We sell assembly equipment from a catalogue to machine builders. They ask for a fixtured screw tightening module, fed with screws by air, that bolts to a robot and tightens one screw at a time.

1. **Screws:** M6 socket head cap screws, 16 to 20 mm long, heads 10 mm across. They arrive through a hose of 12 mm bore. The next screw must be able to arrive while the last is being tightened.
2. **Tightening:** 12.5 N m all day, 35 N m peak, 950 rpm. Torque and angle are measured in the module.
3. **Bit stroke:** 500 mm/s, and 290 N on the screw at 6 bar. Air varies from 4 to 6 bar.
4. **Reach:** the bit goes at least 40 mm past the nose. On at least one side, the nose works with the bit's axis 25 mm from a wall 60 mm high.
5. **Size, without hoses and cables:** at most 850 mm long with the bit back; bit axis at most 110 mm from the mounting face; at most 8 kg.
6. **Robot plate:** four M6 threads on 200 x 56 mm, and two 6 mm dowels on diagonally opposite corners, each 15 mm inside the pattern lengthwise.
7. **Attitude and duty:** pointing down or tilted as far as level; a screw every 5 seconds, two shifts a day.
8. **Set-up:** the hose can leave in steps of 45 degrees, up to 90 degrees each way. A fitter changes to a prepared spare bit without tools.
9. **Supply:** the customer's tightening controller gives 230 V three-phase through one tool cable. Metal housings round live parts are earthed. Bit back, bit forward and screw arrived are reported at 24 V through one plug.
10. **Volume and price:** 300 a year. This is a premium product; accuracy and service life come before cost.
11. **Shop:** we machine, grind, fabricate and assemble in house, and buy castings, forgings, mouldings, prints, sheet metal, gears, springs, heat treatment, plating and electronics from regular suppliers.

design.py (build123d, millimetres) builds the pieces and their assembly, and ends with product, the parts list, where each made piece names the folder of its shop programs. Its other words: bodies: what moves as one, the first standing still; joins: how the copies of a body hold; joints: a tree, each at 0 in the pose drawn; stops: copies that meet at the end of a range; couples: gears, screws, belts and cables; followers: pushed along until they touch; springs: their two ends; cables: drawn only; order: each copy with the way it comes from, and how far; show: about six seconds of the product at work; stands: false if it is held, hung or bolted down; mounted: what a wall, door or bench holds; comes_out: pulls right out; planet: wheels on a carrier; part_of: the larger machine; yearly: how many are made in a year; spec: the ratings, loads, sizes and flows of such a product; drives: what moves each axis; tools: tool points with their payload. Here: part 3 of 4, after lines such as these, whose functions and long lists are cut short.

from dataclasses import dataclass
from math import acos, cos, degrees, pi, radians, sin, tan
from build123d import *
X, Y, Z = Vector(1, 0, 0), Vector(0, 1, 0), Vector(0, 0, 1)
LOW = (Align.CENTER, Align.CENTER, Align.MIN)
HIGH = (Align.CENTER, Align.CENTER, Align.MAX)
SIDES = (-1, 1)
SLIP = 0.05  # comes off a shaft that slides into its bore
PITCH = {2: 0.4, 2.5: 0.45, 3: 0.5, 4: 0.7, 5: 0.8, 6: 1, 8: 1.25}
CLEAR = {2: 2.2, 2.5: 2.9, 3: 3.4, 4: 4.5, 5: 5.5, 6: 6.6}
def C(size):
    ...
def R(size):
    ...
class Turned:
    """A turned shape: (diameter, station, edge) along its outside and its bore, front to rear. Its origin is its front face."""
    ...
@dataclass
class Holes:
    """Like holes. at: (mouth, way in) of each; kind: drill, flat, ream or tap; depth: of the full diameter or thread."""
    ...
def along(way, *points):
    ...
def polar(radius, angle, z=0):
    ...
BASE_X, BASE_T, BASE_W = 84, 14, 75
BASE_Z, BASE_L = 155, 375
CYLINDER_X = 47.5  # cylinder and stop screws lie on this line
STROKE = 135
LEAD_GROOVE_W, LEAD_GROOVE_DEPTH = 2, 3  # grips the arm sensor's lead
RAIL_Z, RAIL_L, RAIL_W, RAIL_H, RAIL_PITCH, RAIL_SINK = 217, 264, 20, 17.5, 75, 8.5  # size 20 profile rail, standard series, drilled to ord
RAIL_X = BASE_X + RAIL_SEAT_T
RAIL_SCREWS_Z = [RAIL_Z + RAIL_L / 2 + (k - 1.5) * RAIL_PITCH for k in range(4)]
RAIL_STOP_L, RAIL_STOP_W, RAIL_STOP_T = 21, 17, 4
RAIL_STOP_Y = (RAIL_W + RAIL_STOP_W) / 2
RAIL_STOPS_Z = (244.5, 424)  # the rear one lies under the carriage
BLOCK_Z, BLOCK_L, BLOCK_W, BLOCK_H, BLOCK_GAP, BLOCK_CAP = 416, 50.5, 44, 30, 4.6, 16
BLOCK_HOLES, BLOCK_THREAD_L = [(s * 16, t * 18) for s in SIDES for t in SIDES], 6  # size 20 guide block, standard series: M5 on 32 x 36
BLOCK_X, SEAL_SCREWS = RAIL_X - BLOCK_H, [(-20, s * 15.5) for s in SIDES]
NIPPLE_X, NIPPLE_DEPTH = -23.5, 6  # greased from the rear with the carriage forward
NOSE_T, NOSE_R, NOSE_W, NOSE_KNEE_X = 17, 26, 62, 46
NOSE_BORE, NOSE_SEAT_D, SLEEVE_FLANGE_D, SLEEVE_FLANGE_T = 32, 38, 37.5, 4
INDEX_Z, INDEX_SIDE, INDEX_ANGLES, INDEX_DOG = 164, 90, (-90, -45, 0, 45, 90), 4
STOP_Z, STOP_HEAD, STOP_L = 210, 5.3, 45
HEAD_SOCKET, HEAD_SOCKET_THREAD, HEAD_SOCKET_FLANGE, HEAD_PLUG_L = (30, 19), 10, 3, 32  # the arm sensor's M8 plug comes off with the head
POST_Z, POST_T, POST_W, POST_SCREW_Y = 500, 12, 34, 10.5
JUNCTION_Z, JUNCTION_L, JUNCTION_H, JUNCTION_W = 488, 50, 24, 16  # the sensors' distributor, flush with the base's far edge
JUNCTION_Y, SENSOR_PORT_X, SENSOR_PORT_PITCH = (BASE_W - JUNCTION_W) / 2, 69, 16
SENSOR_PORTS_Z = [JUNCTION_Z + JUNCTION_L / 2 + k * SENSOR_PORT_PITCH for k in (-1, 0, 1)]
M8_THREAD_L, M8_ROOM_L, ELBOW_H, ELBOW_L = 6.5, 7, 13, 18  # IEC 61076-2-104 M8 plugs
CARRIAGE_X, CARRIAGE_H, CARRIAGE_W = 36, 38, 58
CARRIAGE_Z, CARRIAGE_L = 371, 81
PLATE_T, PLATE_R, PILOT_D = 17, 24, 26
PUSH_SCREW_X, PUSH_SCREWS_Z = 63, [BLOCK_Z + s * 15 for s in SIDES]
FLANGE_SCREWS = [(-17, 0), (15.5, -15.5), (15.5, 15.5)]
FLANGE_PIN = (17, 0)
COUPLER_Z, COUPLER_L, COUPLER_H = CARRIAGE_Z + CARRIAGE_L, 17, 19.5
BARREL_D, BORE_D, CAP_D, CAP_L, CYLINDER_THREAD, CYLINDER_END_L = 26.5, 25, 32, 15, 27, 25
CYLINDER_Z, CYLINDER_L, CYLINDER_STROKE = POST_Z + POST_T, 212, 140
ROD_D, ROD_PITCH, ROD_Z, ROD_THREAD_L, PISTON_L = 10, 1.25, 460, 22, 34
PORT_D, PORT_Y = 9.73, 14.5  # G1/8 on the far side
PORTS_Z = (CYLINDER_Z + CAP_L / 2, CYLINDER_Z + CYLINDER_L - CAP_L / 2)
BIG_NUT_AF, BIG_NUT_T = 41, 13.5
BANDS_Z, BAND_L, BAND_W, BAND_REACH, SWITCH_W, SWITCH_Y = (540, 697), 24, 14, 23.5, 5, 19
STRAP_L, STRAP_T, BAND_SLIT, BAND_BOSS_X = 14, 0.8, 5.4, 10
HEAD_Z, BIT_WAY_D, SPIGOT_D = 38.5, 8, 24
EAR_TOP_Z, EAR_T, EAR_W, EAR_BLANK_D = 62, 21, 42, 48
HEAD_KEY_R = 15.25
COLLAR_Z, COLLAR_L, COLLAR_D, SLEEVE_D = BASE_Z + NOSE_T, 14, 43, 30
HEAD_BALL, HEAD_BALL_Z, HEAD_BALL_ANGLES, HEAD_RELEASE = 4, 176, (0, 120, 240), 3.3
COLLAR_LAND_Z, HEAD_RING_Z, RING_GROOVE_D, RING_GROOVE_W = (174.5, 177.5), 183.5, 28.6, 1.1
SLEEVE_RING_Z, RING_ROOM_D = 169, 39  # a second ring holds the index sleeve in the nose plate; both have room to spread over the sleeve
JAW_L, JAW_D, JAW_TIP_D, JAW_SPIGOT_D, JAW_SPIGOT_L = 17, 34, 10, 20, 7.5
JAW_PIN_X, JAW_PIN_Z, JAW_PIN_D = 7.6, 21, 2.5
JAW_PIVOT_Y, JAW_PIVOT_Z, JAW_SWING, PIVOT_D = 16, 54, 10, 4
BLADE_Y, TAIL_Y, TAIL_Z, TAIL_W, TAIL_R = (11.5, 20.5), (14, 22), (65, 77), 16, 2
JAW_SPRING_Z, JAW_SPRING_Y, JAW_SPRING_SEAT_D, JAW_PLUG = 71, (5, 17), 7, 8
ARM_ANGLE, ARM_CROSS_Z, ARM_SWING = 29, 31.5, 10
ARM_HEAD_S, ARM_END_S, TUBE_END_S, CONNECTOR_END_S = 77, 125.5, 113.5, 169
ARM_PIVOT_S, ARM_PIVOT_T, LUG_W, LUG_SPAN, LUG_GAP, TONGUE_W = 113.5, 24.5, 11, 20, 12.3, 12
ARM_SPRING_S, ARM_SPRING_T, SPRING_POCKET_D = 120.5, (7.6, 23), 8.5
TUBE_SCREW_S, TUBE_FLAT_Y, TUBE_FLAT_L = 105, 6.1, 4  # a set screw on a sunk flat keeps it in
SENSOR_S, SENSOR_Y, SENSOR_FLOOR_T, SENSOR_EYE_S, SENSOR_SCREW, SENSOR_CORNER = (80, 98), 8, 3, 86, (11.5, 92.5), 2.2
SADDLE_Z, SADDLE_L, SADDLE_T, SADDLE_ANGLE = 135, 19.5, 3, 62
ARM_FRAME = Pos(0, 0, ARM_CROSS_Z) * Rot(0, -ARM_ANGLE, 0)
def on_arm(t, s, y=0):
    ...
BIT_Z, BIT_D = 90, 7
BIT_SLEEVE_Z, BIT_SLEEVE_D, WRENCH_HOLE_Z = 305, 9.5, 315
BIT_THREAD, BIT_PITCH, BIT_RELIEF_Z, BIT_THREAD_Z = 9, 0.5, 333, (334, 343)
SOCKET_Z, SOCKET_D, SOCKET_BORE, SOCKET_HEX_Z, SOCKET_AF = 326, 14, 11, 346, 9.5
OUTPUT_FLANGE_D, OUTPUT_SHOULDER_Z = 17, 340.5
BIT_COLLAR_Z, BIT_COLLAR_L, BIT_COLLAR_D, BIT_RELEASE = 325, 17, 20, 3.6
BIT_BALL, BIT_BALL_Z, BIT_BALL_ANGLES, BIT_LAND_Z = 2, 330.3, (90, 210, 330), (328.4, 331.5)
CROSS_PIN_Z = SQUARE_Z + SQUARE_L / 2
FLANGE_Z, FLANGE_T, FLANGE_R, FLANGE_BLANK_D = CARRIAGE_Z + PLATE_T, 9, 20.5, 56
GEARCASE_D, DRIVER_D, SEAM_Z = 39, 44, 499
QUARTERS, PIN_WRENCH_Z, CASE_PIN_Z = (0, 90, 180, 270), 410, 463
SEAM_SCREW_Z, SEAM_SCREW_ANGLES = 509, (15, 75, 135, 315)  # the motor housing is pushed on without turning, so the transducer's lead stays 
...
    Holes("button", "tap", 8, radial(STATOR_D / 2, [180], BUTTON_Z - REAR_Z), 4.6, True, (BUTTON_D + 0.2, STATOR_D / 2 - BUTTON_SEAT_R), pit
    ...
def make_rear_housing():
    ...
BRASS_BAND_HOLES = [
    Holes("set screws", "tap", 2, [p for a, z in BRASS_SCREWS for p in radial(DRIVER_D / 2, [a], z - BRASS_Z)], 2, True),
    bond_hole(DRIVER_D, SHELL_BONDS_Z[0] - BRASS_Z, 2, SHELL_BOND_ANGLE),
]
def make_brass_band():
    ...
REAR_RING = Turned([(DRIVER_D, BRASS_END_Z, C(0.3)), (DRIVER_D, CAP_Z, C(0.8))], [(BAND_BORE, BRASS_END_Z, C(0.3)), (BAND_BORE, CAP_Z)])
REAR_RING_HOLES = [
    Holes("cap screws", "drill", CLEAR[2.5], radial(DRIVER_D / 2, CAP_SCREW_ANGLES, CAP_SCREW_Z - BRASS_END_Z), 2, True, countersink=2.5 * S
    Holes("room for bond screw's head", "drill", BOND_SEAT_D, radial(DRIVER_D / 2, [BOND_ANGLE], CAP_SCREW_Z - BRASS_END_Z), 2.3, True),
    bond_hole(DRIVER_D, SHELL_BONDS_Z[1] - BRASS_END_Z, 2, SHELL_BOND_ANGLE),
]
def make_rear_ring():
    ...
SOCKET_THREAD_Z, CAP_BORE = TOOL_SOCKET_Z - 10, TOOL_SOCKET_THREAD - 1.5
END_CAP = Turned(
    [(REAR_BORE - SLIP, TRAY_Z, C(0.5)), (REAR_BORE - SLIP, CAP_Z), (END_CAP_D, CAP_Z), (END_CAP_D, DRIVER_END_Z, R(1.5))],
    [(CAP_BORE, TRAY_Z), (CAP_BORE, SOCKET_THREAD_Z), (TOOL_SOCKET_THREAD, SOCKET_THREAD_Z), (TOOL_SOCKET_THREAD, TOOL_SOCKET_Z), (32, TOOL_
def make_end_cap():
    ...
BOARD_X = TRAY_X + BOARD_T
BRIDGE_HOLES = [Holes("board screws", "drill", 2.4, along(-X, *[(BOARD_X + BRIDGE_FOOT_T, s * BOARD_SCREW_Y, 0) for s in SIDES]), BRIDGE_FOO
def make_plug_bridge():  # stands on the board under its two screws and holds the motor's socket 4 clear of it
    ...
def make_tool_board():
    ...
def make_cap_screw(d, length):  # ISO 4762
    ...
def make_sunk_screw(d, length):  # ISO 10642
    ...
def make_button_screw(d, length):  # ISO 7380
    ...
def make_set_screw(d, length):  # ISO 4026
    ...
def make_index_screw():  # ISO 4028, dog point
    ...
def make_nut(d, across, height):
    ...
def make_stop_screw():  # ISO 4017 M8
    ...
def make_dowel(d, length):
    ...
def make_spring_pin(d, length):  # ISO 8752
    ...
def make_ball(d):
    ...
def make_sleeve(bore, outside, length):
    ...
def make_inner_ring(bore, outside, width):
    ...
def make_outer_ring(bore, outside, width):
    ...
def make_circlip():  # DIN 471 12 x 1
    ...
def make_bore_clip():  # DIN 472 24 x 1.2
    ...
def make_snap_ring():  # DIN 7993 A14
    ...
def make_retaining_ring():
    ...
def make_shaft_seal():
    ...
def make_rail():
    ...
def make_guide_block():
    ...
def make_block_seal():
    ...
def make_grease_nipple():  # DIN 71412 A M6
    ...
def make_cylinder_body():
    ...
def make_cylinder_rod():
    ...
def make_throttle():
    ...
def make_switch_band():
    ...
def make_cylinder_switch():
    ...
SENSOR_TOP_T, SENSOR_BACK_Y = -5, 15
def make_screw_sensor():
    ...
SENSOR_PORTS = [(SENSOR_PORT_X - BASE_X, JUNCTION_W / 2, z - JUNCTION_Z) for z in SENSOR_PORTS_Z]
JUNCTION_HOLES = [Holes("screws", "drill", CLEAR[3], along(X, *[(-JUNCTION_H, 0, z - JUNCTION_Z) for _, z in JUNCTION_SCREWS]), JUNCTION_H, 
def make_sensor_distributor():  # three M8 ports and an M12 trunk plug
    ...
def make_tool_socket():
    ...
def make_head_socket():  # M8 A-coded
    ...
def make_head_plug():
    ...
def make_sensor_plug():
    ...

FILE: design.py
def make_earth_lug():
    with BuildPart() as lug:
        with BuildSketch():
            Circle(2.85)
            Rectangle(4.8, 2.8, align=(Align.MIN, Align.CENTER))
            Circle(1.6, mode=Mode.SUBTRACT)
        extrude(amount=LUG_T)
        with BuildSketch(Plane.YZ.offset(LUG_L)):
            with Locations((0, LUG_BARREL_D / 2)):
                Circle(LUG_BARREL_D / 2)
                Circle(LUG_BARREL_D / 2 - LUG_T, mode=Mode.SUBTRACT)
        extrude(amount=-4.8)
    return lug.part


def make_stator():
    inner, end = STATOR_BORE + 2.5, STATOR_L + WINDING_L
    shape = Turned(
        [(WINDING_D, -WINDING_L, R(2)), (WINDING_D, 0), (STATOR_D - SLIP, 0), (STATOR_D - SLIP, STATOR_L), (WINDING_D, STATOR_L), (WINDING_D, end, R(2))],
        [(inner, -WINDING_L, R(2)), (inner, 0), (STATOR_BORE, 0), (STATOR_BORE, STATOR_L), (inner, STATOR_L), (inner, end, R(2))])
    with BuildPart() as stator:
        revolve(half_section(shape), Axis.Z)
        with PolarLocations(STATOR_BORE / 2, 6):
            Box(2, 1.5, shape.length, align=LOW, mode=Mode.SUBTRACT)
        cut_slot(LEAD_ANGLE, LEAD_SLOT_W, LEAD_SLOT_R, 0, shape.length)
    return stator.part


def make_strain_gauge():
    with BuildPart() as gauge:
        with BuildSketch(Plane.XZ.rotated((0, 0, -GAUGE_SPAN / 2))), Locations((WEB_D / 2 + 0.02, 0)):
            Rectangle(GAUGE_T, GAUGE_L, align=(Align.MIN, Align.CENTER))
        revolve(axis=Axis.Z, revolution_arc=GAUGE_SPAN)
    return gauge.part


def plug_nose(play, mode):
    """Six contacts; a cut corner keys them."""
    with BuildSketch() as nose:
        Rectangle(*[size - 2 + play for size in PLUG_SIZE])
        chamfer(nose.vertices().sort_by_distance(PLUG_SIZE)[0], 1.2)
    extrude(nose.sketch, PLUG_NOSE_L + play, mode=mode)


def make_motor_plug():
    with BuildPart() as plug:
        Box(*PLUG_SIZE, PLUG_L, align=HIGH)
        plug_nose(0, Mode.ADD)
    return plug.part


def make_motor_socket():
    front, rear, half = PANEL_Z - PLUG_Z, PANEL_Z + PANEL_T + 0.1 - PLUG_Z, PLUG_SIZE[1] / 2
    with BuildPart() as socket:
        Box(*PLUG_SIZE, PLUG_SOCKET_L, align=LOW)
        block(both(PLUG_SIZE[0]), both(PLUG_SIZE[1] + 2), (front - 1.2, front))
        for s in SIDES:
            block(both(PLUG_SIZE[0]), (s * (half - 1.5), s * (half - 0.8)), (rear, PLUG_SOCKET_L - 1.5), Mode.SUBTRACT)
            block(both(PLUG_SIZE[0]), (s * (half - 1.5), s * half), (rear - 0.4, rear), Mode.SUBTRACT)
            with BuildSketch(Plane.YZ):
                Polygon(*[(s * half, rear), (s * (half + 0.6), rear), (s * half, rear + 3)][::s], align=None)
            extrude(amount=PLUG_SIZE[0] / 2, both=True)
        plug_nose(0.1, Mode.SUBTRACT)
    return socket.part


def make_rotor_magnets():
    with BuildPart() as rotor:
        add(make_sleeve(SHAFT_D, ROTOR_D, STATOR_L))
        with PolarLocations(ROTOR_D / 2, 4):
            Box(2, 0.6, STATOR_L, align=LOW, mode=Mode.SUBTRACT)
    return rotor.part


def make_encoder_reader():
    shape = Turned([(ENCODER_D + 1, 0), (ENCODER_D + 1, ENCODER_L, C(0.4))], [(11, 0), (11, ENCODER_L - 1), (0, ENCODER_L - 1), (0, ENCODER_L)])
    return turned_part(shape, Holes("screws", "drill", CLEAR[2], along(Z, *[(0, s * ENCODER_SCREW_R, 0) for s in SIDES]), ENCODER_L, True))


def make_button():
    with BuildPart() as button:
        Cylinder(4, 4.5, align=HIGH)
        revolve(half_section(Turned([(BUTTON_D, 0), (BUTTON_D, 3.4, C(0.5)), (8.5, 3.4), (8.5, 4.6, R(1))])), Axis.Z)
    return button.part


def make_lamp():
    return turned_part(Turned([(3, 0), (3, 7, R(1.2))]))


# ================================================================ places
def station(z, x=0, y=0):
    return Pos(x, y, z)


def spot(z, x=0, y=0):
    return [x, y, z]


def arm_station(s):
    return ARM_FRAME * Pos(0, 0, s)


def arm_spot(t, s, y=0):
    return list(on_arm(t, s, y))


def named(holes, name):
    return next(h for h in holes if h.name == name)


def seats(frame, holes, name, sink=None):
    """Where a screw's head bears in each hole of a group; +z looks out of the hole."""
    h = named(holes, name)
    sink = (h.counterbore[1] if h.counterbore else 0) if sink is None else sink
    return [frame * Plane(p + way * sink, z_dir=-way).location for p, way in h.at]


def outward(radius, angles, z):
    return [station(z) * Plane(polar(radius, a), z_dir=polar(1, a)).location for a in angles]


def planets(z):
    return [station(z) * Rot(0, 0, a) * Pos(PLANET_R, 0, 0) for a in PLANET_ANGLES]


ON_BASE, ON_NOSE, ON_POST = station(BASE_Z, BASE_X), station(BASE_Z), station(POST_Z, CYLINDER_X)
ON_CARRIAGE, ON_PLATE, ON_COUPLER = station(CARRIAGE_Z, CARRIAGE_X), station(CARRIAGE_Z), station(COUPLER_Z, CARRIAGE_X)
ON_JUNCTION = station(JUNCTION_Z, BASE_X, JUNCTION_Y)
ON_RAIL_STOPS = [station(z, RAIL_X, RAIL_STOP_Y) * Rot(0, -90, 0) for z in RAIL_STOPS_Z]
ON_BANDS = [station(z, CYLINDER_X) for z in BANDS_Z]
ON_TOOL_BOARD = station(BOARD_Z, TRAY_X) * Rot(0, 90, 0) * Rot(0, 0, 180)
FACING_FORWARD, FACING_AWAY = Rot(180, 0, 0), Rot(-90, 0, 0)
AT_HEAD_SOCKET, AT_EARTH_STUD = station(BASE_Z, *HEAD_SOCKET) * FACING_FORWARD, Plane(EARTH_STUD, x_dir=-Y, z_dir=-Z).location
ANVIL_Z = STOP_Z + STROKE + STOP_HEAD
HEAD_BALL_R, BIT_BALL_R = (SLEEVE_D - HEAD_BALL) / 2, (SOCKET_D - BIT_BALL) / 2
WIDE_PIN_L, GAUGE_ANGLES = 24, (LEAD_ANGLE, LEAD_ANGLE + 180)
WINDINGS_Z = (STATOR_Z - WINDING_SLEEVE[2], STATOR_Z + STATOR_L)
AT_BONDS = seats(station(SEAM_Z), MOTOR_HOUSING_HOLES, "bond screw") + seats(station(REAR_Z), REAR_HOUSING_HOLES, "bond screw")
AT_SHELL_BONDS = seats(station(BRASS_Z), BRASS_BAND_HOLES, "bond screw") + seats(station(BRASS_END_Z), REAR_RING_HOLES, "bond screw")

JAW_SIDES = (90, 270)

if __name__ == "__main__":
    m5x20, m6x18, m6x20, m6x25 = make_cap_screw(5, 20), make_cap_screw(6, 18), make_cap_screw(6, 20), make_cap_screw(6, 25)
    m3x30, m4x25, m2x12, m2x8 = make_cap_screw(3, 30), make_cap_screw(4, 25), make_cap_screw(2, 12), make_cap_screw(2, 8)
    sunk_m4x10, sunk_m4x8, sunk_m3x10, sunk_m3x8 = make_sunk_screw(4, 10), make_sunk_screw(4, 8), make_sunk_screw(3, 10), make_sunk_screw(3, 8)
    case_screw, cap_screw, band_screw, seal_screw = make_sunk_screw(2.5, 6), make_sunk_screw(2.5, 10), make_button_screw(5, 16), make_button_screw(3, 20)
    rail_stop, stop_screw, block_seal, band, switch, throttle = make_rail_stop(), make_stop_screw(), make_block_seal(), make_switch_band(), make_cylinder_switch(), make_throttle()
    jaw, jaw_spring, jaw_plug, jaw_pin, pivot_pin = make_jaw(), make_jaw_spring(), make_set_screw(JAW_PLUG, 5), make_spring_pin(JAW_PIN_D, 12), make_dowel(PIVOT_D, 20)
    wide_planet, narrow_planet, needles = make_wide_planet(), make_narrow_planet(), make_sleeve(PLANET_PIN_D + SLIP, PLANET_BORE - 0.02, NEEDLE_L)
    planet_pin, thrust_washer, gauge, case_pin = make_narrow_planet_pin(), make_sleeve(PLANET_PIN_D + 0.1, THRUST_D, THRUST_T), make_strain_gauge(), make_spring_pin(3, CASE_PIN_L)
    winding_sleeve, earth_washer, bond_screw, shell_screw = make_sleeve(*WINDING_SLEEVE), make_sleeve(3.2, 6, EARTH_WASHER_T), make_button_screw(3, 8), make_button_screw(3, 10)
    inner_6901, outer_6901, lamp, retaining_ring, sensor_plug = make_inner_ring(*B6901), make_outer_ring(*B6901), make_lamp(), make_retaining_ring(), make_sensor_plug()
    assembly = Compound(children=[
        ON_BASE * make_base(),  # Base-1
        *[place * m6x18 for place in seats(ON_BASE, BASE_HOLES, "carrier screws")],  # Carrier screw
        *[place * make_dowel(6, 16) for place in seats(ON_BASE, BASE_HOLES, "carrier dowels", 18)],  # Carrier dowel
        station(RAIL_Z, RAIL_X) * make_rail(),  # Rail-1
        *[station(z, RAIL_X - RAIL_H + RAIL_SINK) * Rot(0, -90, 0) * m5x20 for z in RAIL_SCREWS_Z],  # Rail screw
        *[place * rail_stop for place in ON_RAIL_STOPS],  # Rail stop
        *[place * Pos(0, 0, RAIL_STOP_T) * sunk_m4x10 for place in ON_RAIL_STOPS],  # Rail stop screw
        ON_NOSE * make_nose_plate(),  # Nose plate-1
        *[place * make_dowel(5, 16) for place in seats(ON_BASE, BASE_HOLES, "plate dowels", 8)],  # Plate dowel
        *[place * m6x20 for place in seats(ON_BASE, BASE_HOLES, "plate screws")],  # Plate screw
        *[place * m5x20 for place in seats(ON_NOSE, NOSE_HOLES, "foot screws")],  # Foot screw
        station(STOP_Z - STOP_HEAD, CYLINDER_X) * stop_screw,  # Stop screw-1
        station(COLLAR_Z, CYLINDER_X) * make_nut(8, 13, 4),  # Stop nut-1
        outward((NOSE_BORE - SLIP) / 2 + 9, [INDEX_SIDE], INDEX_Z)[0] * make_index_screw(),  # Index screw-1
        ON_POST * make_cylinder_plate(),  # Cylinder plate-1
        station(CYLINDER_Z, CYLINDER_X) * make_cylinder_body(),  # Cylinder body-1
        station(POST_Z - BIG_NUT_T, CYLINDER_X) * make_nut(CYLINDER_THREAD, BIG_NUT_AF, BIG_NUT_T),  # Cylinder nut-1
        *[station(z, CYLINDER_X, PORT_Y) * FACING_AWAY * Rot(0, 0, 90 * s) * throttle for z, s in zip(PORTS_Z, SIDES)],  # Throttle
        *[place * band for place in ON_BANDS],  # Switch band
        *[place * switch for place in ON_BANDS],  # Cylinder switch
        *[place * Pos(BAND_BOSS_X, -SWITCH_Y) * Rot(0, 90, 0) * band_screw for place in ON_BANDS],  # Switch screw
        ON_JUNCTION * make_sensor_distributor(),  # Sensor distributor-1
        *[place * m3x30 for place in seats(ON_JUNCTION, JUNCTION_HOLES, "screws")],  # Junction screw
        *[ON_JUNCTION * Pos(port) * FACING_AWAY * sensor_plug for port in SENSOR_PORTS],  # Sensor plug
        AT_HEAD_SOCKET * make_head_socket(),  # Head socket-1
        AT_HEAD_SOCKET * Pos(0, 0, HEAD_SOCKET_FLANGE) * make_head_plug(),  # Head plug-1

        station(BLOCK_Z, RAIL_X) * make_guide_block(),  # Guide block-1
        *[station(BLOCK_Z + s * (BLOCK_L + BLOCK_CAP) / 2, RAIL_X) * block_seal for s in SIDES],  # Block seal
        *[station(BLOCK_Z + s * (BLOCK_L / 2 + BLOCK_CAP), RAIL_X + x, y) * Rot(90 - 90 * s, 0, 0) * seal_screw for s in SIDES for x, y in SEAL_SCREWS],  # Seal screw
        station(BLOCK_Z + BLOCK_L / 2 + BLOCK_CAP, RAIL_X + NIPPLE_X) * make_grease_nipple(),  # Grease nipple-1
        ON_CARRIAGE * make_carriage(),  # Carriage-1
        *[place * m5x20 for place in seats(ON_CARRIAGE, CARRIAGE_HOLES, "guide block screws")],  # Block screw
        *[station(z, PUSH_SCREW_X, BLOCK_W / 2 + 6) * FACING_AWAY * make_set_screw(4, 6) for z in PUSH_SCREWS_Z],  # Push screw
        station(ANVIL_Z, CYLINDER_X) * FACING_FORWARD * stop_screw,  # Stop screw-2
        ON_PLATE * make_driver_plate(),  # Driver plate-1
        *[place * make_dowel(4, 12) for place in seats(ON_CARRIAGE, CARRIAGE_HOLES, "driver plate dowels", 6)],  # Carriage dowel
        *[place * m6x25 for place in seats(ON_CARRIAGE, CARRIAGE_HOLES, "driver plate screws")],  # Carriage screw
        ON_COUPLER * make_rod_coupler(),  # Rod coupler-1
        *[place * m5x20 for place in seats(ON_COUPLER, COUPLER_HOLES, "carriage screws")],  # Coupler screw
        station(ROD_Z, CYLINDER_X) * make_cylinder_rod(),  # Cylinder rod-1
        station(FLOATING_HEAD.z, CYLINDER_X) * make_floating_head(),  # Floating head-1
        station(LOCK_NUT_Z, CYLINDER_X) * make_nut(ROD_D, 16, 5),  # Rod nut-1

        station(GEAR_HOUSING.z) * make_gear_housing(),  # Gear housing-1
        *[station(CARRIAGE_Z, *p) * FACING_FORWARD * m4x25 for p in FLANGE_SCREWS],  # Flange screw
        station(FLANGE_Z - 5, *FLANGE_PIN) * make_dowel(4, 10),  # Flange dowel-1
        station(BEARING_RING.z) * make_bearing_ring(),  # Bearing ring-1
        station(SEAL_Z) * make_shaft_seal(),  # Shaft seal-1
        station(FRONT_BEARING_Z) * outer_6901,  # Front bearing outer-1
        station(FRONT_BEARING_Z) * inner_6901,  # Front bearing inner-1
        station(FRONT_BEARING_Z - 1) * make_circlip(),  # Shaft circlip-1
        station(BEARING_PLATE.z) * make_bearing_plate(),  # Bearing plate-1
        *[place * case_pin for place in outward(GEARCASE_D / 2 - 0.1, QUARTERS, CASE_PIN_Z)],  # Case pin
        station(REAR_BEARING_Z) * make_outer_ring(*B6803),  # Cage bearing outer-1
        station(REAR_BEARING_Z) * make_inner_ring(*B6803),  # Cage bearing inner-1
        station(OUTPUT_SHAFT.z) * make_output_shaft(),  # Output shaft-1
        *[place * wide_planet for place in planets(WIDE_PLANET_Z)],  # Wide planet
        *[place * narrow_planet for place in planets(NARROW_PLANET_Z)],  # Narrow planet
        *[place * needles for z in (WIDE_PLANET_Z + 0.3, WIDE_PLANET_Z + 0.5 + NEEDLE_L, NARROW_PLANET_Z + 0.15) for place in planets(z)],  # Needle cage
        *[place * make_dowel(PLANET_PIN_D, WIDE_PIN_L) for place in planets(CAGE_END_Z - WIDE_PIN_L)],  # Wide planet pin
        *[place * planet_pin for place in planets(NARROW_PLANET_PIN.z)],  # Narrow planet pin
        *[place * thrust_washer for z in (CAGE_WINDOW_Z[0], CAGE_WINDOW_Z[1] - THRUST_T, DISC_END_Z) for place in planets(z)],  # Thrust washer
        station(PILOT_BEARING_Z) * make_outer_ring(*B685),  # Pilot bearing outer-1
        station(PILOT_BEARING_Z) * make_inner_ring(*B685),  # Pilot bearing inner-1
        station(RING_GEAR.z) * make_ring_gear(),  # Ring gear-1
        *[station(GAUGE_Z) * Rot(0, 0, a) * gauge for a in GAUGE_ANGLES],  # Strain gauge
        station(FIRST_CARRIER.z) * make_first_carrier(),  # First carrier-1
        station(FRONT_SHIELD.z) * make_front_shield(),  # Front shield-1
        station(MOTOR_BEARING_Z) * outer_6901,  # Rotor bearing outer-1
        station(MOTOR_BEARING_Z) * inner_6901,  # Rotor bearing inner-1
        station(ROTOR_SEAT_Z + BORE_CLIP_W - BORE_CLIP_T) * make_bore_clip(),  # Bore circlip-1
        station(MOTOR_HOUSING.z) * make_motor_housing(),  # Motor housing-1
        *[place * sunk_m3x10 for place in outward(DRIVER_D / 2, SEAM_SCREW_ANGLES, SEAM_SCREW_Z)],  # Seam screw
        station(STATOR_Z - WINDING_L) * make_stator(),  # Stator-1
        *[station(z) * winding_sleeve for z in WINDINGS_Z],  # Winding sleeve
        station(ROTOR_SHAFT.z) * make_rotor_shaft(),  # Rotor shaft-1
        station(STATOR_Z) * make_rotor_magnets(),  # Rotor magnets-1
        station(TAIL_BEARING_Z) * make_outer_ring(*B698),  # Tail bearing outer-1
        station(TAIL_BEARING_Z) * make_inner_ring(*B698),  # Tail bearing inner-1
        station(TAIL_BEARING_Z + B698[2]) * make_sleeve(15.8, 18.6, WALL_Z - TAIL_BEARING_Z - B698[2]),  # Preload washer-1
        station(REAR_HOUSING.z) * make_rear_housing(),  # Rear housing-1
        *[place * case_screw for place in outward(WAIST_D / 2, CASE_SCREW_ANGLES, CASE_SCREW_Z)],  # Case screw
        station(BRASS_Z) * make_brass_band(),  # Brass band-1
        *[place * make_set_screw(2, 2) for place in seats(station(BRASS_Z), BRASS_BAND_HOLES, "set screws", SLIP / 2)],  # Band screw
        station(REAR_RING.z) * make_rear_ring(),  # Rear ring-1
        station(HUB_Z) * make_sleeve(HUB_BORE, 10, 6),  # Encoder hub-1
        station(ENCODER_Z) * make_encoder_reader(),  # Encoder reader-1
        *[station(ENCODER_Z + ENCODER_L, 0, s * ENCODER_SCREW_R) * m2x12 for s in SIDES],  # Encoder screw
        outward(BUTTON_SEAT_R, [180], BUTTON_Z)[0] * make_button(),  # Button-1
        *[place * lamp for place in outward(WAIST_D / 2 - 6.6, LAMP_ANGLES, LAMP_Z)],  # Lamp
        station(END_CAP.z) * make_end_cap(),  # End cap-1
        *[place * cap_screw for place in outward(DRIVER_D / 2, CAP_SCREW_ANGLES, CAP_SCREW_Z)],  # Cap screw
        ON_TOOL_BOARD * make_tool_board(),  # Tool board-1
        station(BOARD_Z) * make_plug_bridge(),  # Plug bridge-1
        *[place * m2x8 for place in seats(station(BOARD_Z), BRIDGE_HOLES, "board screws")],  # Board screw
        station(PLUG_Z, *PLUG_AT) * make_motor_socket(),  # Motor socket-1
        station(PLUG_Z, *PLUG_AT) * make_motor_plug(),  # Motor plug-1
        station(TOOL_SOCKET_Z) * make_tool_socket(),  # Tool socket-1
        *[place * earth_washer for place in (AT_EARTH_STUD, *AT_BONDS, *AT_SHELL_BONDS)],  # Earth washer
        AT_EARTH_STUD * Pos(0, 0, EARTH_WASHER_T) * make_earth_lug(),  # Earth lug-1
        AT_EARTH_STUD * Pos(0, 0, LUG_T + EARTH_WASHER_T) * make_cap_screw(3, 6),  # Earth screw-1
        *[place * Pos(0, 0, EARTH_WASHER_T) * bond_screw for place in AT_BONDS],  # Bond screw
        *[place * Pos(0, 0, EARTH_WASHER_T) * shell_screw for place in AT_SHELL_BONDS],  # Shell screw

        station(OUTPUT_ADAPTER.z) * make_output_adapter(),  # Output adapter-1
        outward(7, [0], CROSS_PIN_Z)[0] * make_spring_pin(3, 14),  # Cross pin-1
        station(BIT_COLLAR.z) * make_bit_collar(),  # Bit collar-1
        station(BIT_LAND_Z[1]) * make_collar_spring(),  # Collar spring-1
        station(SNAP_Z) * make_snap_ring(),  # Snap ring-1
        *[place * make_ball(BIT_BALL) for place in outward(BIT_BALL_R, BIT_BALL_ANGLES, BIT_BALL_Z)],  # Bit ball
        station(BIT_ADAPTER.z) * make_bit_adapter(),  # Bit adapter-1
        station(BIT_SLEEVE.z) * make_bit_sleeve(),  # Bit sleeve-1
        station(BIT.z) * make_bit(),  # Bit-1

        station(INDEX_SLEEVE.z) * make_index_sleeve(),  # Index sleeve-1
        station(HEAD_COLLAR.z) * make_head_collar(),  # Head collar-1
        station(COLLAR_LAND_Z[1]) * make_sleeve(SLEEVE_D + 0.6, 34, HEAD_RING_Z - COLLAR_LAND_Z[1]),  # Wave spring-1
        *[station(z) * retaining_ring for z in (HEAD_RING_Z, SLEEVE_RING_Z + 0.1)],  # Retaining ring
        *[place * make_ball(HEAD_BALL) for place in outward(HEAD_BALL_R, HEAD_BALL_ANGLES, HEAD_BALL_Z)],  # Head ball

        station(HEAD_BODY.z) * make_head_body(),  # Head body-1
        station(BASE_Z - 5.7, HEAD_KEY_R) * make_dowel(3, 8),  # Head key-1
        station(GUIDE_BUSH.z) * make_guide_bush(),  # Guide bush-1
        station(JAW_L) * make_left_jaw_holder(),  # Left jaw holder-1
        station(JAW_L) * make_right_jaw_holder(),  # Right jaw holder-1
        *[Rot(0, 0, a - 90) * jaw for a in JAW_SIDES],  # Jaw
        *[station(JAW_PIN_Z) * Rot(0, 0, a - 90) * Pos(s * JAW_PIN_X, 14) * FACING_AWAY * jaw_pin for a in JAW_SIDES for s in SIDES],  # Jaw pin
        *[place * jaw_spring for place in outward(JAW_SPRING_Y[0], JAW_SIDES, JAW_SPRING_Z)],  # Jaw spring
        *[place * jaw_plug for place in outward(TAIL_Y[1], JAW_SIDES, JAW_SPRING_Z)],  # Spring plug
        *[place * pivot_pin for place in seats(station(HEAD_Z), HEAD_HOLES, "jaw pivots", EAR_T - 0.5)],  # Pivot pin
        station(SADDLE_Z) * make_arm_holder(),  # Arm holder-1
        *[place * sunk_m3x8 for place in seats(station(SADDLE_Z), SADDLE_HOLES, "saddle screws")],  # Saddle screw
        arm_station(ARM_HEAD_S) * make_arm_head(),  # Arm head-1
        seats(arm_station(ARM_HEAD_S), ARM_HEAD_HOLES, "pivot", LUG_SPAN)[0] * pivot_pin,  # Pivot pin-3
        arm_station(ARM_SPRING_S) * Pos(ARM_SPRING_T[0], 0) * Rot(0, 90, 0) * make_arm_spring(),  # Arm spring-1
        arm_station(FEED_TUBE.z) * make_feed_tube(),  # Feed tube-1
        arm_station(TUBE_SCREW_S) * Pos(0, TUBE_FLAT_Y + 10) * FACING_AWAY * make_set_screw(3, 10),  # Tube screw-1
        arm_station(HOSE_CONNECTOR.z) * make_hose_connector(),  # Hose connector-1
        arm_station(ARM_END_S) * make_fork_plate(),  # Fork plate-1
        *[place * sunk_m4x8 for place in seats(arm_station(ARM_END_S), FORK_HOLES, "screws")],  # Fork screw
        arm_station(SENSOR_S[0]) * make_screw_sensor(),  # Screw sensor-1
        arm_station(SENSOR_SCREW[1]) * Pos(SENSOR_TOP_T, SENSOR_SCREW[0]) * Rot(0, -90, 0) * make_cap_screw(2.5, 12),  # Sensor screw-1
    ])


# ================================================================ product
DARK_ANODISED, GREY_ANODISED, DRIVER_ANODISED = "#35373a anodised aluminium", "#55585e anodised aluminium", "#7d7673 anodised aluminium"
GREY_STEEL, BRIGHT, BROWN_STEEL = "#4a4c4f phosphated steel", "#a8a39f nickel", "#74625a phosphated steel"
ALUMINIUM, ALLOY_STEEL, GEAR_STEEL, TOOL_STEEL, C45 = "aluminium 6061-T6", "alloy steel 42CrMo4", "case-hardening steel 16MnCr5", "tool steel O1", "steel C45"
GUIDE = "profile rail and carriage 20, standard, 264 long, holes drilled to order at 75, double end seals, M6 grease nipple, 17.8 kN"
CYLINDER = f"round air cylinder {BORE_D} x {CYLINDER_STROKE}, M27x2 ends, magnetic piston, self-adjusting air cushions, 295 N at 6 bar"
MOTOR_PLUG = "keyed wire-to-wire connector with panel latches, 6 ways, earth first, 600 V 13 A"
ROTOR_BEARING = "ball bearing 6901 12 x 24 x 6, clearance C3, non-contact seals, 30000 rpm"
MOTOR = "frameless brushless motor 38 x 86, 4 poles, 230 V, 0.75 N m all day, 2.2 N m and 12 A peak, 18000 rpm, with thermistor"
ENCODER = "magnetic kit encoder 21, bore 6, absolute sine and cosine output, 5 V, 20 mA"
SWITCH = "magnetic cylinder switch PNP 24 V 10 mA with band clip for a 26.5 barrel"


def made(name, material, finish, **more):
    return {name: {"folder": name.lower().replace(" ", "_"), "material": material, "finish": finish, **more}}


def bought(name, sold_as, finish=None, material=None, grams=None, **more):
    return {name: {"bought": sold_as, **{k: v for k, v in dict(finish=finish, material=material, grams=grams).items() if v}, **more}}


def thread(male, d, pitch, start, end):
    start, end = [list(p) if hasattr(p, "__iter__") else [0, 0, p] for p in (start, end)]
    return {"male": male, "d": d, "pitch": pitch, "from": start, "to": end}


def copies(name, *numbers):
    return [f"{name}-{n}" for n in (numbers if len(numbers) > 1 else range(1, (numbers or (1,))[0] + 1))]


def ones(*names):
    return [f"{name}-1" for name in names]


def put(names, way=None, travel=30, **more):
    return {"put": [names] if isinstance(names, str) else names, **({"from": list(way), "travel": travel} if way is not None else {}), **more}


def put_round(name, angles, travel=15, first=1):
    return [put(f"{name}-{k}", polar(1, a), travel) for k, a in enumerate(angles, first)]


def group(name, *steps):
    return {"group": name, "steps": list(steps)}


def bearing(name, number=1):
    return [f"{name} bearing inner-{number}", f"{name} bearing outer-{number}"]


def hinge(name, on, moves, at, axis=Z, **more):
    return {"name": name, "type": "hinge", "on": on, "moves": moves, "at": list(at), "axis": list(axis), **more}


def lead(d, cores, finish, *points):
    """points: (body, x, y, station, direction)."""
    return {"d": d, "cores": cores, "finish": finish, "through": [[body, spot(z, x, y), list(Vector(way).normalized())] for body, x, y, z, way in points]}


def in_driver(radius, angle, z, way=Z):
    return "carriage", *tuple(polar(radius, angle))[:2], z, way


def at_board(y, end):
    return "carriage", BOARD_X + 1.5, y, BOARD_Z + end * (BOARD_L / 2 - 1), Z


def service_loop(k, y):
    """A panel lead's spare length, which reaches out of the hatch, lies under the board."""
    x, plug = TRAY_X - 1.5 - 1.2 * k, BOARD_PLUGS["panel"] - 2 * (k - 1)
    turns = [(x, y, TRAY_Z, Z), (x, y, PLUG_Z, Z), (x, 0, PLUG_Z + y, -Y), (x, -y, PLUG_Z, -Z), (x, -y, TRAY_Z - 1, -Z),
             ((x + BOARD_X + 1.5) / 2, (plug - y) / 2, TRAY_Z - 4 - k, (BOARD_X + 1.5 - x, plug + y, 0)), (BOARD_X + 1.5, plug, TRAY_Z - 1, Z)]
    return [*[("carriage", *turn) for turn in turns], at_board(plug, -1)]


def at_port(k):
    return "frame", SENSOR_PORT_X + ELBOW_L, BASE_W / 2 + ELBOW_H, SENSOR_PORTS_Z[k], -X


THREE = list(enumerate(PLANET_ANGLES, 1))
JAWS = [(1, "left jaw", "Left jaw holder-1", 1), (2, "right jaw", "Right jaw holder-1", -1)]
GROOVE_X, GROOVE_Y = BASE_X + BASE_T / 2, BASE_W / 2 - LEAD_GROOVE_DEPTH / 2
SENSOR_LEAD = on_arm(-1, SENSOR_EYE_S, SENSOR_BACK_Y)

product = {
    "name": "Blow-fed screw tightening module",
    "yearly": 300,
    "pieces": {
        **made("Base", ALUMINIUM, DARK_ANODISED),
        **made("Rail stop", C45, BRIGHT),
        **made("Nose plate", ALUMINIUM, DARK_ANODISED),
        **made("Cylinder plate", ALUMINIUM, GREY_ANODISED),
        **made("Carriage", ALUMINIUM, DARK_ANODISED),
        **made("Driver plate", ALUMINIUM, DARK_ANODISED),
        **made("Rod coupler", C45, BRIGHT),
        **made("Floating head", C45, BRIGHT, threads=[thread(False, ROD_D, ROD_PITCH, 0, FLOATING_HEAD.length)]),
        **made("Gear housing", ALLOY_STEEL, "#8f8a86 nickel", threads=[thread(False, PILOT_D, 1, 0, RING_THREAD_Z - FLANGE_Z)]),
        **made("Bearing ring", C45, "blackened steel", threads=[thread(True, PILOT_D, 1, FLANGE_Z - BEARING_RING.z, RING_THREAD_Z - 0.8 - BEARING_RING.z)]),
        **made("Bearing plate", ALUMINIUM, "aluminium"),
        **made("Output shaft", ALLOY_STEEL, "steel"),
        **made("Ring gear", ALLOY_STEEL, "steel"),
        **made("Wide planet", GEAR_STEEL, "steel"),
        **made("Narrow planet", GEAR_STEEL, "steel"),
        **made("Narrow planet pin", TOOL_STEEL, "ground steel"),
        **made("First carrier", GEAR_STEEL, "steel"),
        **made("Front shield", C45, "steel"),
        **made("Rotor shaft", GEAR_STEEL, "steel"),
        **made("Motor housing", ALUMINIUM, DRIVER_ANODISED),
        **made("Rear housing", ALUMINIUM, DRIVER_ANODISED),
        **made("Rear ring", ALUMINIUM, DRIVER_ANODISED),
        **made("Brass band", "brass C360", "brass"),
        **made("End cap", ALUMINIUM, "#989191 anodised aluminium"),
        **made("Tool board", "FR4", "green"),
        **made("Plug bridge", "PA12", "black plastic"),
        **made("Output adapter", ALLOY_STEEL, BRIGHT),
        **made("Bit collar", ALLOY_STEEL, BRIGHT),
        **made("Collar spring", "spring steel", "steel"),
        **made("Bit adapter", ALLOY_STEEL, "steel", threads=[thread(False, BIT_THREAD, BIT_PITCH, 0, ADAPTER_THREAD_Z - ADAPTER_Z)]),
        **made("Bit sleeve", ALLOY_STEEL, BRIGHT, threads=[thread(True, BIT_THREAD, BIT_PITCH, *[z - BIT_SLEEVE_Z for z in BIT_THREAD_Z])]),
        **made("Bit", TOOL_STEEL, "#aaa5a1 ground steel"),
        **made("Index sleeve", ALLOY_STEEL, "blackened steel"),
        **made("Head collar", ALLOY_STEEL, "#5a5754 phosphated steel"),
        **made("Head body", ALLOY_STEEL, GREY_STEEL),
        **made("Guide bush", "phosphor bronze", "bronze"),
        **made("Left jaw holder", ALLOY_STEEL, GREY_STEEL),
        **made("Right jaw holder", ALLOY_STEEL, GREY_STEEL),
        **made("Jaw", TOOL_STEEL, "blackened steel"),
        **made("Jaw spring", "spring steel", "steel"),
        **made("Arm holder", C45, "#5a5754 phosphated steel"),
        **made("Arm head", C45, BROWN_STEEL),
        **made("Feed tube", ALLOY_STEEL, BROWN_STEEL),
        **made("Arm spring", "spring steel", "steel"),
        **made("Hose connector", C45, GREY_STEEL),
        **made("Fork plate", C45, GREY_STEEL),

        **bought("Rail", GUIDE, "#7b7873 steel", "bearing steel", 583),
        **bought("Guide block", GUIDE, "ground steel", "bearing steel", 270, threads=[
            *[thread(False, 5, PITCH[5], (-BLOCK_H, y, z), (BLOCK_THREAD_L - BLOCK_H, y, z)) for y, z in BLOCK_HOLES],
            *[thread(False, 3, PITCH[3], (*p, s * BLOCK_L / 2), (*p, s * (BLOCK_L / 2 - 7))) for p in SEAL_SCREWS for s in SIDES]]),
        **bought("Block seal", GUIDE, "#1f8a74 plastic", "acetal (POM)", 16, threads=[thread(False, 6, PITCH[6], (NIPPLE_X, 0, BLOCK_CAP / 2), (NIPPLE_X, 0, BLOCK_CAP / 2 - NIPPLE_DEPTH))]),
        **bought("Grease nipple", GUIDE, "zinc steel", "steel", 3.1, threads=[thread(True, 6, PITCH[6], 0, -5.5)]),
        **bought("Cylinder body", CYLINDER, "#8d8b88 stainless steel", "stainless steel 304 and aluminium", 280,
                 threads=[thread(True, CYLINDER_THREAD, 2, -CYLINDER_END_L, 0), *[thread(False, PORT_D, 0.907, (0, PORT_Y, z - CYLINDER_Z), (0, CAP_D / 2 - 8, z - CYLINDER_Z)) for z in PORTS_Z]]),
        **bought("Cylinder rod", CYLINDER, "chrome", "stainless steel", 170, threads=[thread(True, ROD_D, ROD_PITCH, 0, ROD_THREAD_L)]),
        **bought("Cylinder nut", "thin hexagon nut M27x2, 41 across flats", "zinc steel", "steel", 90, threads=[thread(False, CYLINDER_THREAD, 2, 0, BIG_NUT_T)]),
        **bought("Throttle", "one-way flow control elbow G1/8, 6 mm tube, 10 bar", "nickel", "brass", 22, threads=[thread(True, PORT_D, 0.907, 0, -5.5)]),
        **bought("Switch band", SWITCH, "#77787a plastic", "PA6", 4, flexible=True, threads=[thread(False, 5, PITCH[5], (-BAND_SLIT / 2, -SWITCH_Y, 0), (0.4 - BAND_W / 2, -SWITCH_Y, 0))]),
        **bought("Cylinder switch", SWITCH, "black plastic", "PBT-GF30", 4),
        **bought("Screw sensor", "inductive block sensor 8 x 7 x 14, PNP 24 V 10 mA, pulse stretched", "black plastic", "PBT-GF30", 4),
        **bought("Sensor distributor", "passive sensor distributor, 3 ports M8 A 3 pins, trunk plug M12 A 5 pins, 24 V 2 A", "black plastic", "PBT-GF30 and brass", 38,
                 threads=[thread(False, 8, 1, (x, y, z), (x, y - M8_ROOM_L, z)) for x, y, z in SENSOR_PORTS]),
        **bought("Sensor plug", "cable plug M8 A, 3 pins, angled, wired by hand, 60 V, 3 A", "black plastic", "PA66 and brass", 5, threads=[thread(True, 8, 1, 0, -M8_THREAD_L)]),
        **bought("Head socket", "M8 A-coded screw-in socket with moulded-on lead, 3 pins, M10x0.75, 60 V 3 A", "nickel", "brass", 6,
                 threads=[thread(True, HEAD_SOCKET_THREAD, 0.75, 0, -12), thread(False, 8, 1, HEAD_SOCKET_FLANGE, HEAD_SOCKET_FLANGE - M8_ROOM_L)]),
        **bought("Head plug", "moulded cable plug M8 A, 3 pins, straight, 60 V, 3 A", "black plastic", "TPU and brass", 5, threads=[thread(True, 8, 1, 0, -M8_THREAD_L)]),
        **bought("Earth lug", "bare crimp ring terminal M3, 0.5-1.5 mm2", "tin", "copper, tinned", 0.4),
        **bought("Earth washer", "serrated lock washer DIN 6798 A 3.2", "zinc steel", "spring steel", 0.05),
        **bought("Tool socket", "keyed hybrid circular socket, 3 phases and earth 630 V 16 A, 12 signal pins, M22x1.5", "nickel", "brass", 32, threads=[thread(True, TOOL_SOCKET_THREAD, 1.5, 0, -8)]),
        **bought("Stator", MOTOR, "copper", "laminated silicon steel and copper", 514),
        **bought("Rotor magnets", MOTOR, "nickel", "neodymium magnets in a steel sleeve", 110),
        **bought("Encoder reader", ENCODER, "black plastic", "PBT-GF30", 4),
        **bought("Encoder hub", ENCODER, "steel", "magnet ring on steel", 2.3),
        **bought("Strain gauge", "foil shear gauge, half bridge 2 x 350 ohm, 8 x 5, encapsulated, 5 V", "#c98a2b plastic", "constantan on polyimide", 0.02),
        **bought("Winding sleeve", "glass-epoxy insulating tube 35 x 33.1 x 11, class F, 10 kV", "#b8b06a plastic", "glass-epoxy laminate", 2),
        **bought("Motor plug", MOTOR_PLUG, "white plastic", "PA66 V0 and brass", 2),
        **bought("Motor socket", MOTOR_PLUG, "white plastic", "PA66 V0 and brass", 2),
        **bought("Button", "sealed push button 12, M8x0.75, brass bezel, 24 V 50 mA", "brass", "brass", 4, threads=[thread(True, 8, 0.75, 0, -4.5)]),
        **bought("Lamp", "panel LED 3 mm with leads, 2 V 10 mA", "clear", "epoxy", 0.2),
        **bought("Shaft seal", "rotary shaft seal 12 x 22 x 7, type A, nbr", "black rubber", "rubber", 4.1),
        **bought("Needle cage", "needle roller and cage K4x7x7", "steel", "bearing steel", 0.6),
        **{k: v for name, number in (("Front", 6901), ("Cage", 6803), ("Pilot", 685), ("Tail", 698)) for ring in ("inner", "outer") for k, v in bought(f"{name} bearing {ring}", f"BEARING {number}").items()},
        **bought("Rotor bearing inner", ROTOR_BEARING, "steel", "bearing steel", 3.5),
        **bought("Rotor bearing outer", ROTOR_BEARING, "steel", "bearing steel", 7.5),
        **bought("Thrust washer", "hardened thrust washer 4 x 8 x 0.5", "ground steel", "spring steel", 0.15),
        **bought("Bore circlip", "bore circlip DIN 472 24 x 1.2, groove 25.2 x 1.3", "blackened steel", "spring steel", 1.4, flexible=True),
        **bought("Shaft circlip", "shaft circlip DIN 471 12 x 1, groove 11.5 x 1.1", "blackened steel", "spring steel", 0.5, flexible=True),
        **bought("Snap ring", "round wire snap ring DIN 7993 A14, on a shaft 14, wire 1", "steel", "spring steel", 0.2, flexible=True),
        **bought("Retaining ring", "single-turn retaining ring for a shaft 30, groove 28.6 x 1.1", "blackened steel", "spring steel", 2.9, flexible=True),
        **bought("Wave spring", "multi-turn wave spring 34 x 30.6, free length 10, solid 1.6, 3 N/mm", "steel", "spring steel", 2),
        **bought("Preload washer", "wave washer for ball bearings 18.6 x 15.8, free height 2, 25 N at 1", "steel", "spring steel", 0.15),
        **bought("Head ball", f"BALL {HEAD_BALL}"),
        **bought("Bit ball", f"BALL {BIT_BALL}"),
        **bought("Wide planet pin", "hardened dowel pin 4 m6 x 24, steel, ISO 8734", "ground steel", "bearing steel", 2.4),
        **bought("Pivot pin", "hardened dowel pin 4 m6 x 20, steel, ISO 8734", "ground steel", "bearing steel", 2),
        **bought("Case pin", "slotted spring pin ISO 8752 3 x 4, heavy duty, 6.32 kN", "blackened steel", "spring steel", 0.13, flexible=True),
        **bought("Cross pin", "slotted spring pin ISO 8752 3 x 14, heavy duty, 6.32 kN", "blackened steel", "spring steel", 0.5, flexible=True),
        **bought("Jaw pin", "slotted spring pin ISO 8752 2.5 x 12, heavy duty, 4.38 kN", "blackened steel", "spring steel", 0.274, flexible=True),
        **bought("Index screw", "set screw with dog point ISO 4028 M6x12", "blackened steel", "steel", 1.7, threads=[thread(True, 6, PITCH[6], 0, -9)]),
        **bought("Carrier screw", "ISO4762 M6x18", "#a89a45 zinc steel", hosted=True),
        **bought("Carrier dowel", "ISO2338 6x16"),
        **bought("Plate dowel", "ISO2338 5x16"),
        **bought("Carriage dowel", "ISO2338 4x12"),
        **bought("Flange dowel", "hardened dowel pin 4 m6 x 10, steel, ISO 8734", "ground steel", "bearing steel", 1),
        **bought("Head key", "ISO2338 3x8"),
        **bought("Stop screw", "ISO4017 M8x45", "blackened steel"),
        **bought("Stop nut", "ISO4035 M8", "blackened steel"),
        **bought("Rod nut", "ISO4035 M10x1.25"),
        **bought("Spring plug", "ISO4026 M8x5", "#6d6a45 zinc steel"),
        **bought("Switch screw", "ISO7380 M5x16"),
        **bought("Seal screw", "ISO7380 M3x20", "blackened steel"),
        **bought("Earth screw", "ISO4762 M3x6", "zinc steel"),
        **bought("Bond screw", "ISO7380 M3x8", "zinc steel"),
        **bought("Shell screw", "ISO7380 M3x10", "zinc steel"),
        **bought("Rail stop screw", "ISO10642 M4x10"),
        **{k: v for name, size in {
            "Rail screw": "ISO4762 M5x20", "Foot screw": "ISO4762 M5x20", "Block screw": "ISO4762 M5x20", "Coupler screw": "ISO4762 M5x20", "Plate screw": "ISO4762 M6x20",
            "Carriage screw": "ISO4762 M6x25", "Junction screw": "ISO4762 M3x30", "Flange screw": "ISO4762 M4x25", "Encoder screw": "ISO4762 M2x12", "Board screw": "ISO4762 M2x8",
            "Sensor screw": "ISO4762 M2.5x12", "Case screw": "ISO10642 M2.5x6", "Cap screw": "ISO10642 M2.5x10", "Saddle screw": "ISO10642 M3x8", "Fork screw": "ISO10642 M4x8",
            "Seam screw": "ISO10642 M3x10", "Band screw": "ISO4026 M2x2", "Tube screw": "ISO4026 M3x10", "Push screw": "ISO4026 M4x6"}.items() for k, v in bought(name, size, "blackened steel").items()},
    },
    "bodies": {
        "frame": ["Base-1"],
        "carriage": [
            *ones("Guide block", "Carriage", "Driver plate", "Rod coupler", "Cylinder rod", "Floating head", "Rod nut", "Gear housing", "Flange dowel", "Bearing ring", "Shaft seal", "Front bearing outer",
                  "Bearing plate", "Cage bearing outer", "Ring gear", "Front shield", "Rotor bearing outer", "Bore circlip", "Motor housing", "Stator", "Tail bearing outer", "Rear housing", "Brass band",
                  "Rear ring", "Encoder reader", "Button", "End cap", "Tool board", "Plug bridge", "Motor socket", "Motor plug", "Tool socket", "Earth lug", "Earth screw", "Preload washer", "Grease nipple"),
            "Stop screw-2", *[c for name in ("Block screw", "Seal screw", "Case pin", "Seam screw") for c in copies(name, 4)],
            *[c for name in ("Flange screw", "Case screw") for c in copies(name, 3)], *copies("Earth washer", 5),
            *[c for name in ("Block seal", "Push screw", "Carriage dowel", "Carriage screw", "Coupler screw", "Strain gauge", "Winding sleeve", "Band screw", "Encoder screw", "Lamp", "Cap screw", "Bond screw", "Shell screw",
                             "Board screw") for c in copies(name, 2)]],
        "spindle": [*ones("Output shaft", "Front bearing inner", "Shaft circlip", "Cage bearing inner", "Pilot bearing outer", "Output adapter", "Cross pin", "Collar spring", "Snap ring",
                          "Bit adapter", "Bit sleeve", "Bit"), *copies("Wide planet pin", 3), *copies("Thrust washer", 6), *copies("Bit ball", 3)],
        "bit collar": ["Bit collar-1"],
        "first carrier": [*ones("First carrier", "Pilot bearing inner"), *copies("Narrow planet pin", 3), *copies("Thrust washer", 7, 8, 9)],
        "rotor": ones("Rotor shaft", "Rotor magnets", "Rotor bearing inner", "Tail bearing inner", "Encoder hub"),
        **{f"wide planet {k}": [f"Wide planet-{k}", *copies("Needle cage", k, k + 3)] for k, _ in THREE},
        **{f"narrow planet {k}": [f"Narrow planet-{k}", f"Needle cage-{k + 6}"] for k, _ in THREE},
        "index screw": ["Index screw-1"],
        "head": [*ones("Index sleeve", "Head body", "Head key", "Guide bush", "Arm holder", "Arm spring", "Wave spring"), *copies("Retaining ring", 2),
                 *copies("Head ball", 3), *copies("Pivot pin", 2), *copies("Jaw spring", 2), *copies("Saddle screw", 4)],
        "head collar": ["Head collar-1"],
        "arm": [*ones("Arm head", "Feed tube", "Tube screw", "Hose connector", "Fork plate", "Screw sensor", "Sensor screw"), "Pivot pin-3", *copies("Fork screw", 2)],
        **{body: [holder, f"Jaw-{k}", f"Spring plug-{k}", *copies("Jaw pin", 2 * k - 1, 2 * k)] for k, body, holder, _ in JAWS},
    },
    # Earth, bond and shell screws go in dry. Other threads get medium threadlocker, which alone locks the carriage's stop screw, the spring plugs, the bit sleeve and the bearing ring
    "joins": [
        *[[c, "Base-1", "press"] for c in copies("Carrier dowel", 2) + copies("Plate dowel", 3)],
        *[[c, "Cylinder body-1", "clamp"] for c in copies("Switch band", 2)],
        *[[c, "Carriage-1", "press"] for c in copies("Carriage dowel", 2)],
        *[[c, "Gear housing-1", "press"] for c in ["Flange dowel-1", *copies("Case pin", 4)]],
        *[[c, "Bearing plate-1", "press"] for c in copies("Case pin", 4)],
        *[[c, "Output shaft-1", "press"] for c in [*copies("Wide planet pin", 3), *ones("Front bearing inner", "Cage bearing inner", "Pilot bearing outer")]],
        *[[c, "First carrier-1", "press"] for c in copies("Narrow planet pin", 3)],
        *[[c, "Rotor shaft-1", "press"] for c in ones("Rotor bearing inner", "Tail bearing inner")],
        *[[c, "Head body-1", "press"] for c in ["Guide bush-1", "Head key-1", *copies("Pivot pin", 2)]],
        *[[f"Jaw pin-{n}", c, "press"] for k, _, holder, _ in JAWS for n in (2 * k - 1, 2 * k) for c in (holder, f"Jaw-{k}")],
        *[[c, "Rear housing-1", "glue"] for c in copies("Lamp", 2)],
        ["Bore circlip-1", "Front shield-1", "snap"],  # it locates the rotor's fixed bearing; the tail bearing slides in its seat against the preload washer
        ["Shaft seal-1", "Bearing ring-1", "press"], ["Stator-1", "Motor housing-1", "glue"], ["Motor socket-1", "Plug bridge-1", "snap"],
        *[[c, "Stator-1", "glue"] for c in copies("Winding sleeve", 2)],
        *[[c, "Ring gear-1", "glue"] for c in copies("Strain gauge", 2)],
        *[[c, "Rotor shaft-1", "glue"] for c in ones("Rotor magnets", "Encoder hub")],
        ["Cross pin-1", "Output adapter-1", "press"], ["Pivot pin-3", "Arm head-1", "press"],
        ["Shaft circlip-1", "Output shaft-1", "snap"], ["Snap ring-1", "Output adapter-1", "snap"], *[[c, "Index sleeve-1", "snap"] for c in copies("Retaining ring", 2)],
    ],
    "joints": [
        {"name": "stroke", "type": "slide", "on": "frame", "moves": "carriage", "at": spot(BLOCK_Z, BLOCK_X), "axis": list(-Z), "range": [0, STROKE]},
        hinge("spindle", "carriage", "spindle", spot(FRONT_BEARING_Z + 3), -Z),
        hinge("first carrier", "carriage", "first carrier", spot(PILOT_BEARING_Z + 2.5), -Z),
        hinge("rotor", "carriage", "rotor", spot(MOTOR_BEARING_Z + 3), -Z),
        *[hinge(f"wide planet {k}", "spindle", f"wide planet {k}", polar(PLANET_R, a, WIDE_PLANET_Z + WIDE_PLANET_L / 2), -Z) for k, a in THREE],
        *[hinge(f"narrow planet {k}", "first carrier", f"narrow planet {k}", polar(PLANET_R, a, NARROW_PLANET_Z + NARROW_PLANET_L / 2), -Z) for k, a in THREE],
        {"name": "bit release", "type": "slide", "on": "spindle", "moves": "bit collar", "at": spot(BIT_BALL_Z), "axis": list(Z), "range": [0, BIT_RELEASE]},
        {"name": "index screw", "type": "screw", "on": "frame", "moves": "index screw", "at": spot(INDEX_Z, 0, NOSE_R - 4), "axis": list(Y), "pitch": PITCH[6], "range": [0, 3780], "comes_out": True},
        hinge("index", "frame", "head", spot(INDEX_Z), range=[INDEX_ANGLES[0], INDEX_ANGLES[-1]], after={"index screw": 1080}, holds_by=["Index screw-1", "Index sleeve-1"]),
        {"name": "head release", "type": "slide", "on": "head", "moves": "head collar", "at": spot(HEAD_BALL_Z), "axis": list(Z), "range": [0, HEAD_RELEASE]},
        hinge("arm", "head", "arm", arm_spot(ARM_PIVOT_T, ARM_PIVOT_S), Y, range=[0, ARM_SWING]),
        *[hinge(body, "head", body, spot(JAW_PIVOT_Z, 0, s * JAW_PIVOT_Y), s * X, range=[0, JAW_SWING]) for _, body, _, s in JAWS],
    ],
    "stops": [
        {"joint": "stroke", "at": STROKE, "between": copies("Stop screw", 2)},
        {"joint": "bit release", "at": 0, "between": ones("Bit collar", "Snap ring")},
        {"joint": "bit release", "at": BIT_RELEASE, "between": ones("Bit collar", "Output adapter")},
        {"joint": "head release", "at": 0, "between": ones("Head collar", "Nose plate")},
        {"joint": "head release", "at": HEAD_RELEASE, "between": ones("Head collar", "Retaining ring")},
        {"joint": "arm", "at": 0, "between": ones("Feed tube", "Head body")},
        {"joint": "arm", "at": ARM_SWING, "between": ones("Arm head", "Arm holder")},
        *[{"joint": body, "at": end, "between": [holder, "Head body-1"]} for _, body, holder, _ in JAWS for end in (0, JAW_SWING)],
    ],
    "couples": [
        {"follows": "first carrier", "drive": "spindle", "ratio": STAGE_RATIO, "between": ["First carrier-1", "Wide planet-1"], "planet": True},
        {"follows": "rotor", "drive": "first carrier", "ratio": STAGE_RATIO, "between": ["Rotor shaft-1", "Narrow planet-1"], "planet": True},
        *[{"follows": f"wide planet {k}", "drive": "spindle", "ratio": -RING / PLANET, "between": [f"Wide planet-{k}", "Ring gear-1"], "planet": True} for k, _ in THREE],
        *[{"follows": f"narrow planet {k}", "drive": "first carrier", "ratio": -RING / PLANET, "between": [f"Narrow planet-{k}", "Ring gear-1"], "planet": True} for k, _ in THREE],
    ],
    "followers": [  # springs shut the jaws with 0.6 N m each, against 20 N on the screw, and the arm with 0.3 N m; the bit and the screw's head open them
        {"joint": "arm", "between": ["Feed tube-1", "Bit-1"], "toward": -1},
        *[{"joint": body, "between": [f"Jaw-{k}", "Bit-1"], "toward": -1} for k, body, _, _ in JAWS],
    ],
    "springs": [
        {"copy": "Arm spring-1", "from": ["arm", arm_spot(ARM_SPRING_T[0], ARM_SPRING_S)], "to": ["head", arm_spot(ARM_SPRING_T[1], ARM_SPRING_S)]},
        *[{"copy": f"Jaw spring-{k}", "from": ["head", spot(JAW_SPRING_Z, 0, s * JAW_SPRING_Y[0])], "to": [body, spot(JAW_SPRING_Z, 0, s * JAW_SPRING_Y[1])]} for k, body, _, s in JAWS],
        {"copy": "Collar spring-1", "from": ["bit collar", spot(BIT_LAND_Z[1])], "to": ["spindle", spot(OUTPUT_SHOULDER_Z)]},
        {"copy": "Wave spring-1", "from": ["head collar", spot(COLLAR_LAND_Z[1])], "to": ["head", spot(HEAD_RING_Z)]},
    ],
    "drives": [
        {"joint": "stroke", "by": ["Cylinder body-1", "Cylinder rod-1"], "rated": 196, "peak": 290, "speed": 500},
        {"joint": "spindle", "by": ["Stator-1", "Rotor magnets-1"], "rated": 12.5, "peak": 35, "speed": 5700},
    ],
    "tools": [{"on": "Bit-1", "at": spot(BIT_Z), "payload_kg": 0.015}],
    # Rails, all from units that stand apart from the module:
    #   motor, 230 V three-phase, 4.1 A all day and 12 A peak: tightening controller > tool socket > motor socket and plug > stator, on 0.75 mm2 PTFE cores (600 V) in a glass sleeve;
    #     the controller fuses it, and the cell's stop circuit cuts it and dumps the air
    #   earth, 0.75 mm2: tool socket > earth lead > lug and toothed washer on the end cap > bond screw > rear housing > bond screw > motor housing; end cap > shell screws > brass band and rear ring; and the motor lead's fourth core > stator
    #   winding temperature: thermistor > a 600 V pair in the motor lead > tool socket > isolated input of the controller, which stops the motor; it doesn't touch the board
    #   5 V, 0.1 A: tightening controller > tool socket > board lead > tool board > transducer lead (strain gauges), encoder lead (encoder), panel leads (button, two lamps);
    #     the transducer lead is a screened polyimide flex, 4 x 0.3, which passes outside the winding sleeves and the earthed stator iron
    #   24 V, 0.03 A: valve unit > sensor distributor > a plugged lead each to the two cylinder switches (bit back, bit forward) and, through head socket and head plug, the screw sensor
    #   air, 4 to 6 bar: valve unit with pilot check valve > two throttles > cylinder; the feeder's hose goes onto the hose connector
    "cables": [
        lead(MOTOR_LEAD_D, 6, "orange plastic", *[in_driver(MOTOR_LEAD_R, MOTOR_LEAD_ANGLE, z) for z in (STATOR_Z + STATOR_L + WINDING_L, BUTTON_Z - 1)], ("carriage", *PLUG_AT, PLUG_Z - PLUG_L, Z)),
        lead(MOTOR_LEAD_D, 6, "orange plastic", *[("carriage", *PLUG_AT, z, Z) for z in (PLUG_Z + PLUG_SOCKET_L, SOCKET_THREAD_Z)]),

        lead(1.5, 1, "green and yellow plastic", ("carriage", EARTH_STUD.X, EARTH_STUD.Y - LUG_L + 2, TRAY_END_Z - EARTH_WASHER_T - LUG_BARREL_D / 2, -Y), in_driver(7.2, 0, TRAY_END_Z + 3),
             in_driver(7.5, 0, SOCKET_THREAD_Z)),
        lead(0.3, 6, "#c98a2b plastic", *[in_driver(RING_SLOT_R + 0.2, LEAD_ANGLE, z) for z in (GAUGE_Z + GAUGE_L / 2, RING_LUG_Z + 0.5)],
             *[in_driver(FLAT_LEAD_R, LEAD_ANGLE, z) for z in (SHIELD_Z - 1, REAR_Z - 1)], in_driver(15, LEAD_ANGLE, ENCODER_Z), at_board(BOARD_PLUGS["transducer"], -1)),
        lead(0.3, 3, "#c98a2b plastic", *[in_driver(RING_SLOT_R, a, WEB_Z[1] - 1.5 if a % 180 != LEAD_ANGLE else GAUGE_Z + GAUGE_L / 2, polar(1, a + 90)) for a in range(GAUGE_ANGLES[0], GAUGE_ANGLES[1] + 1, 30)]),
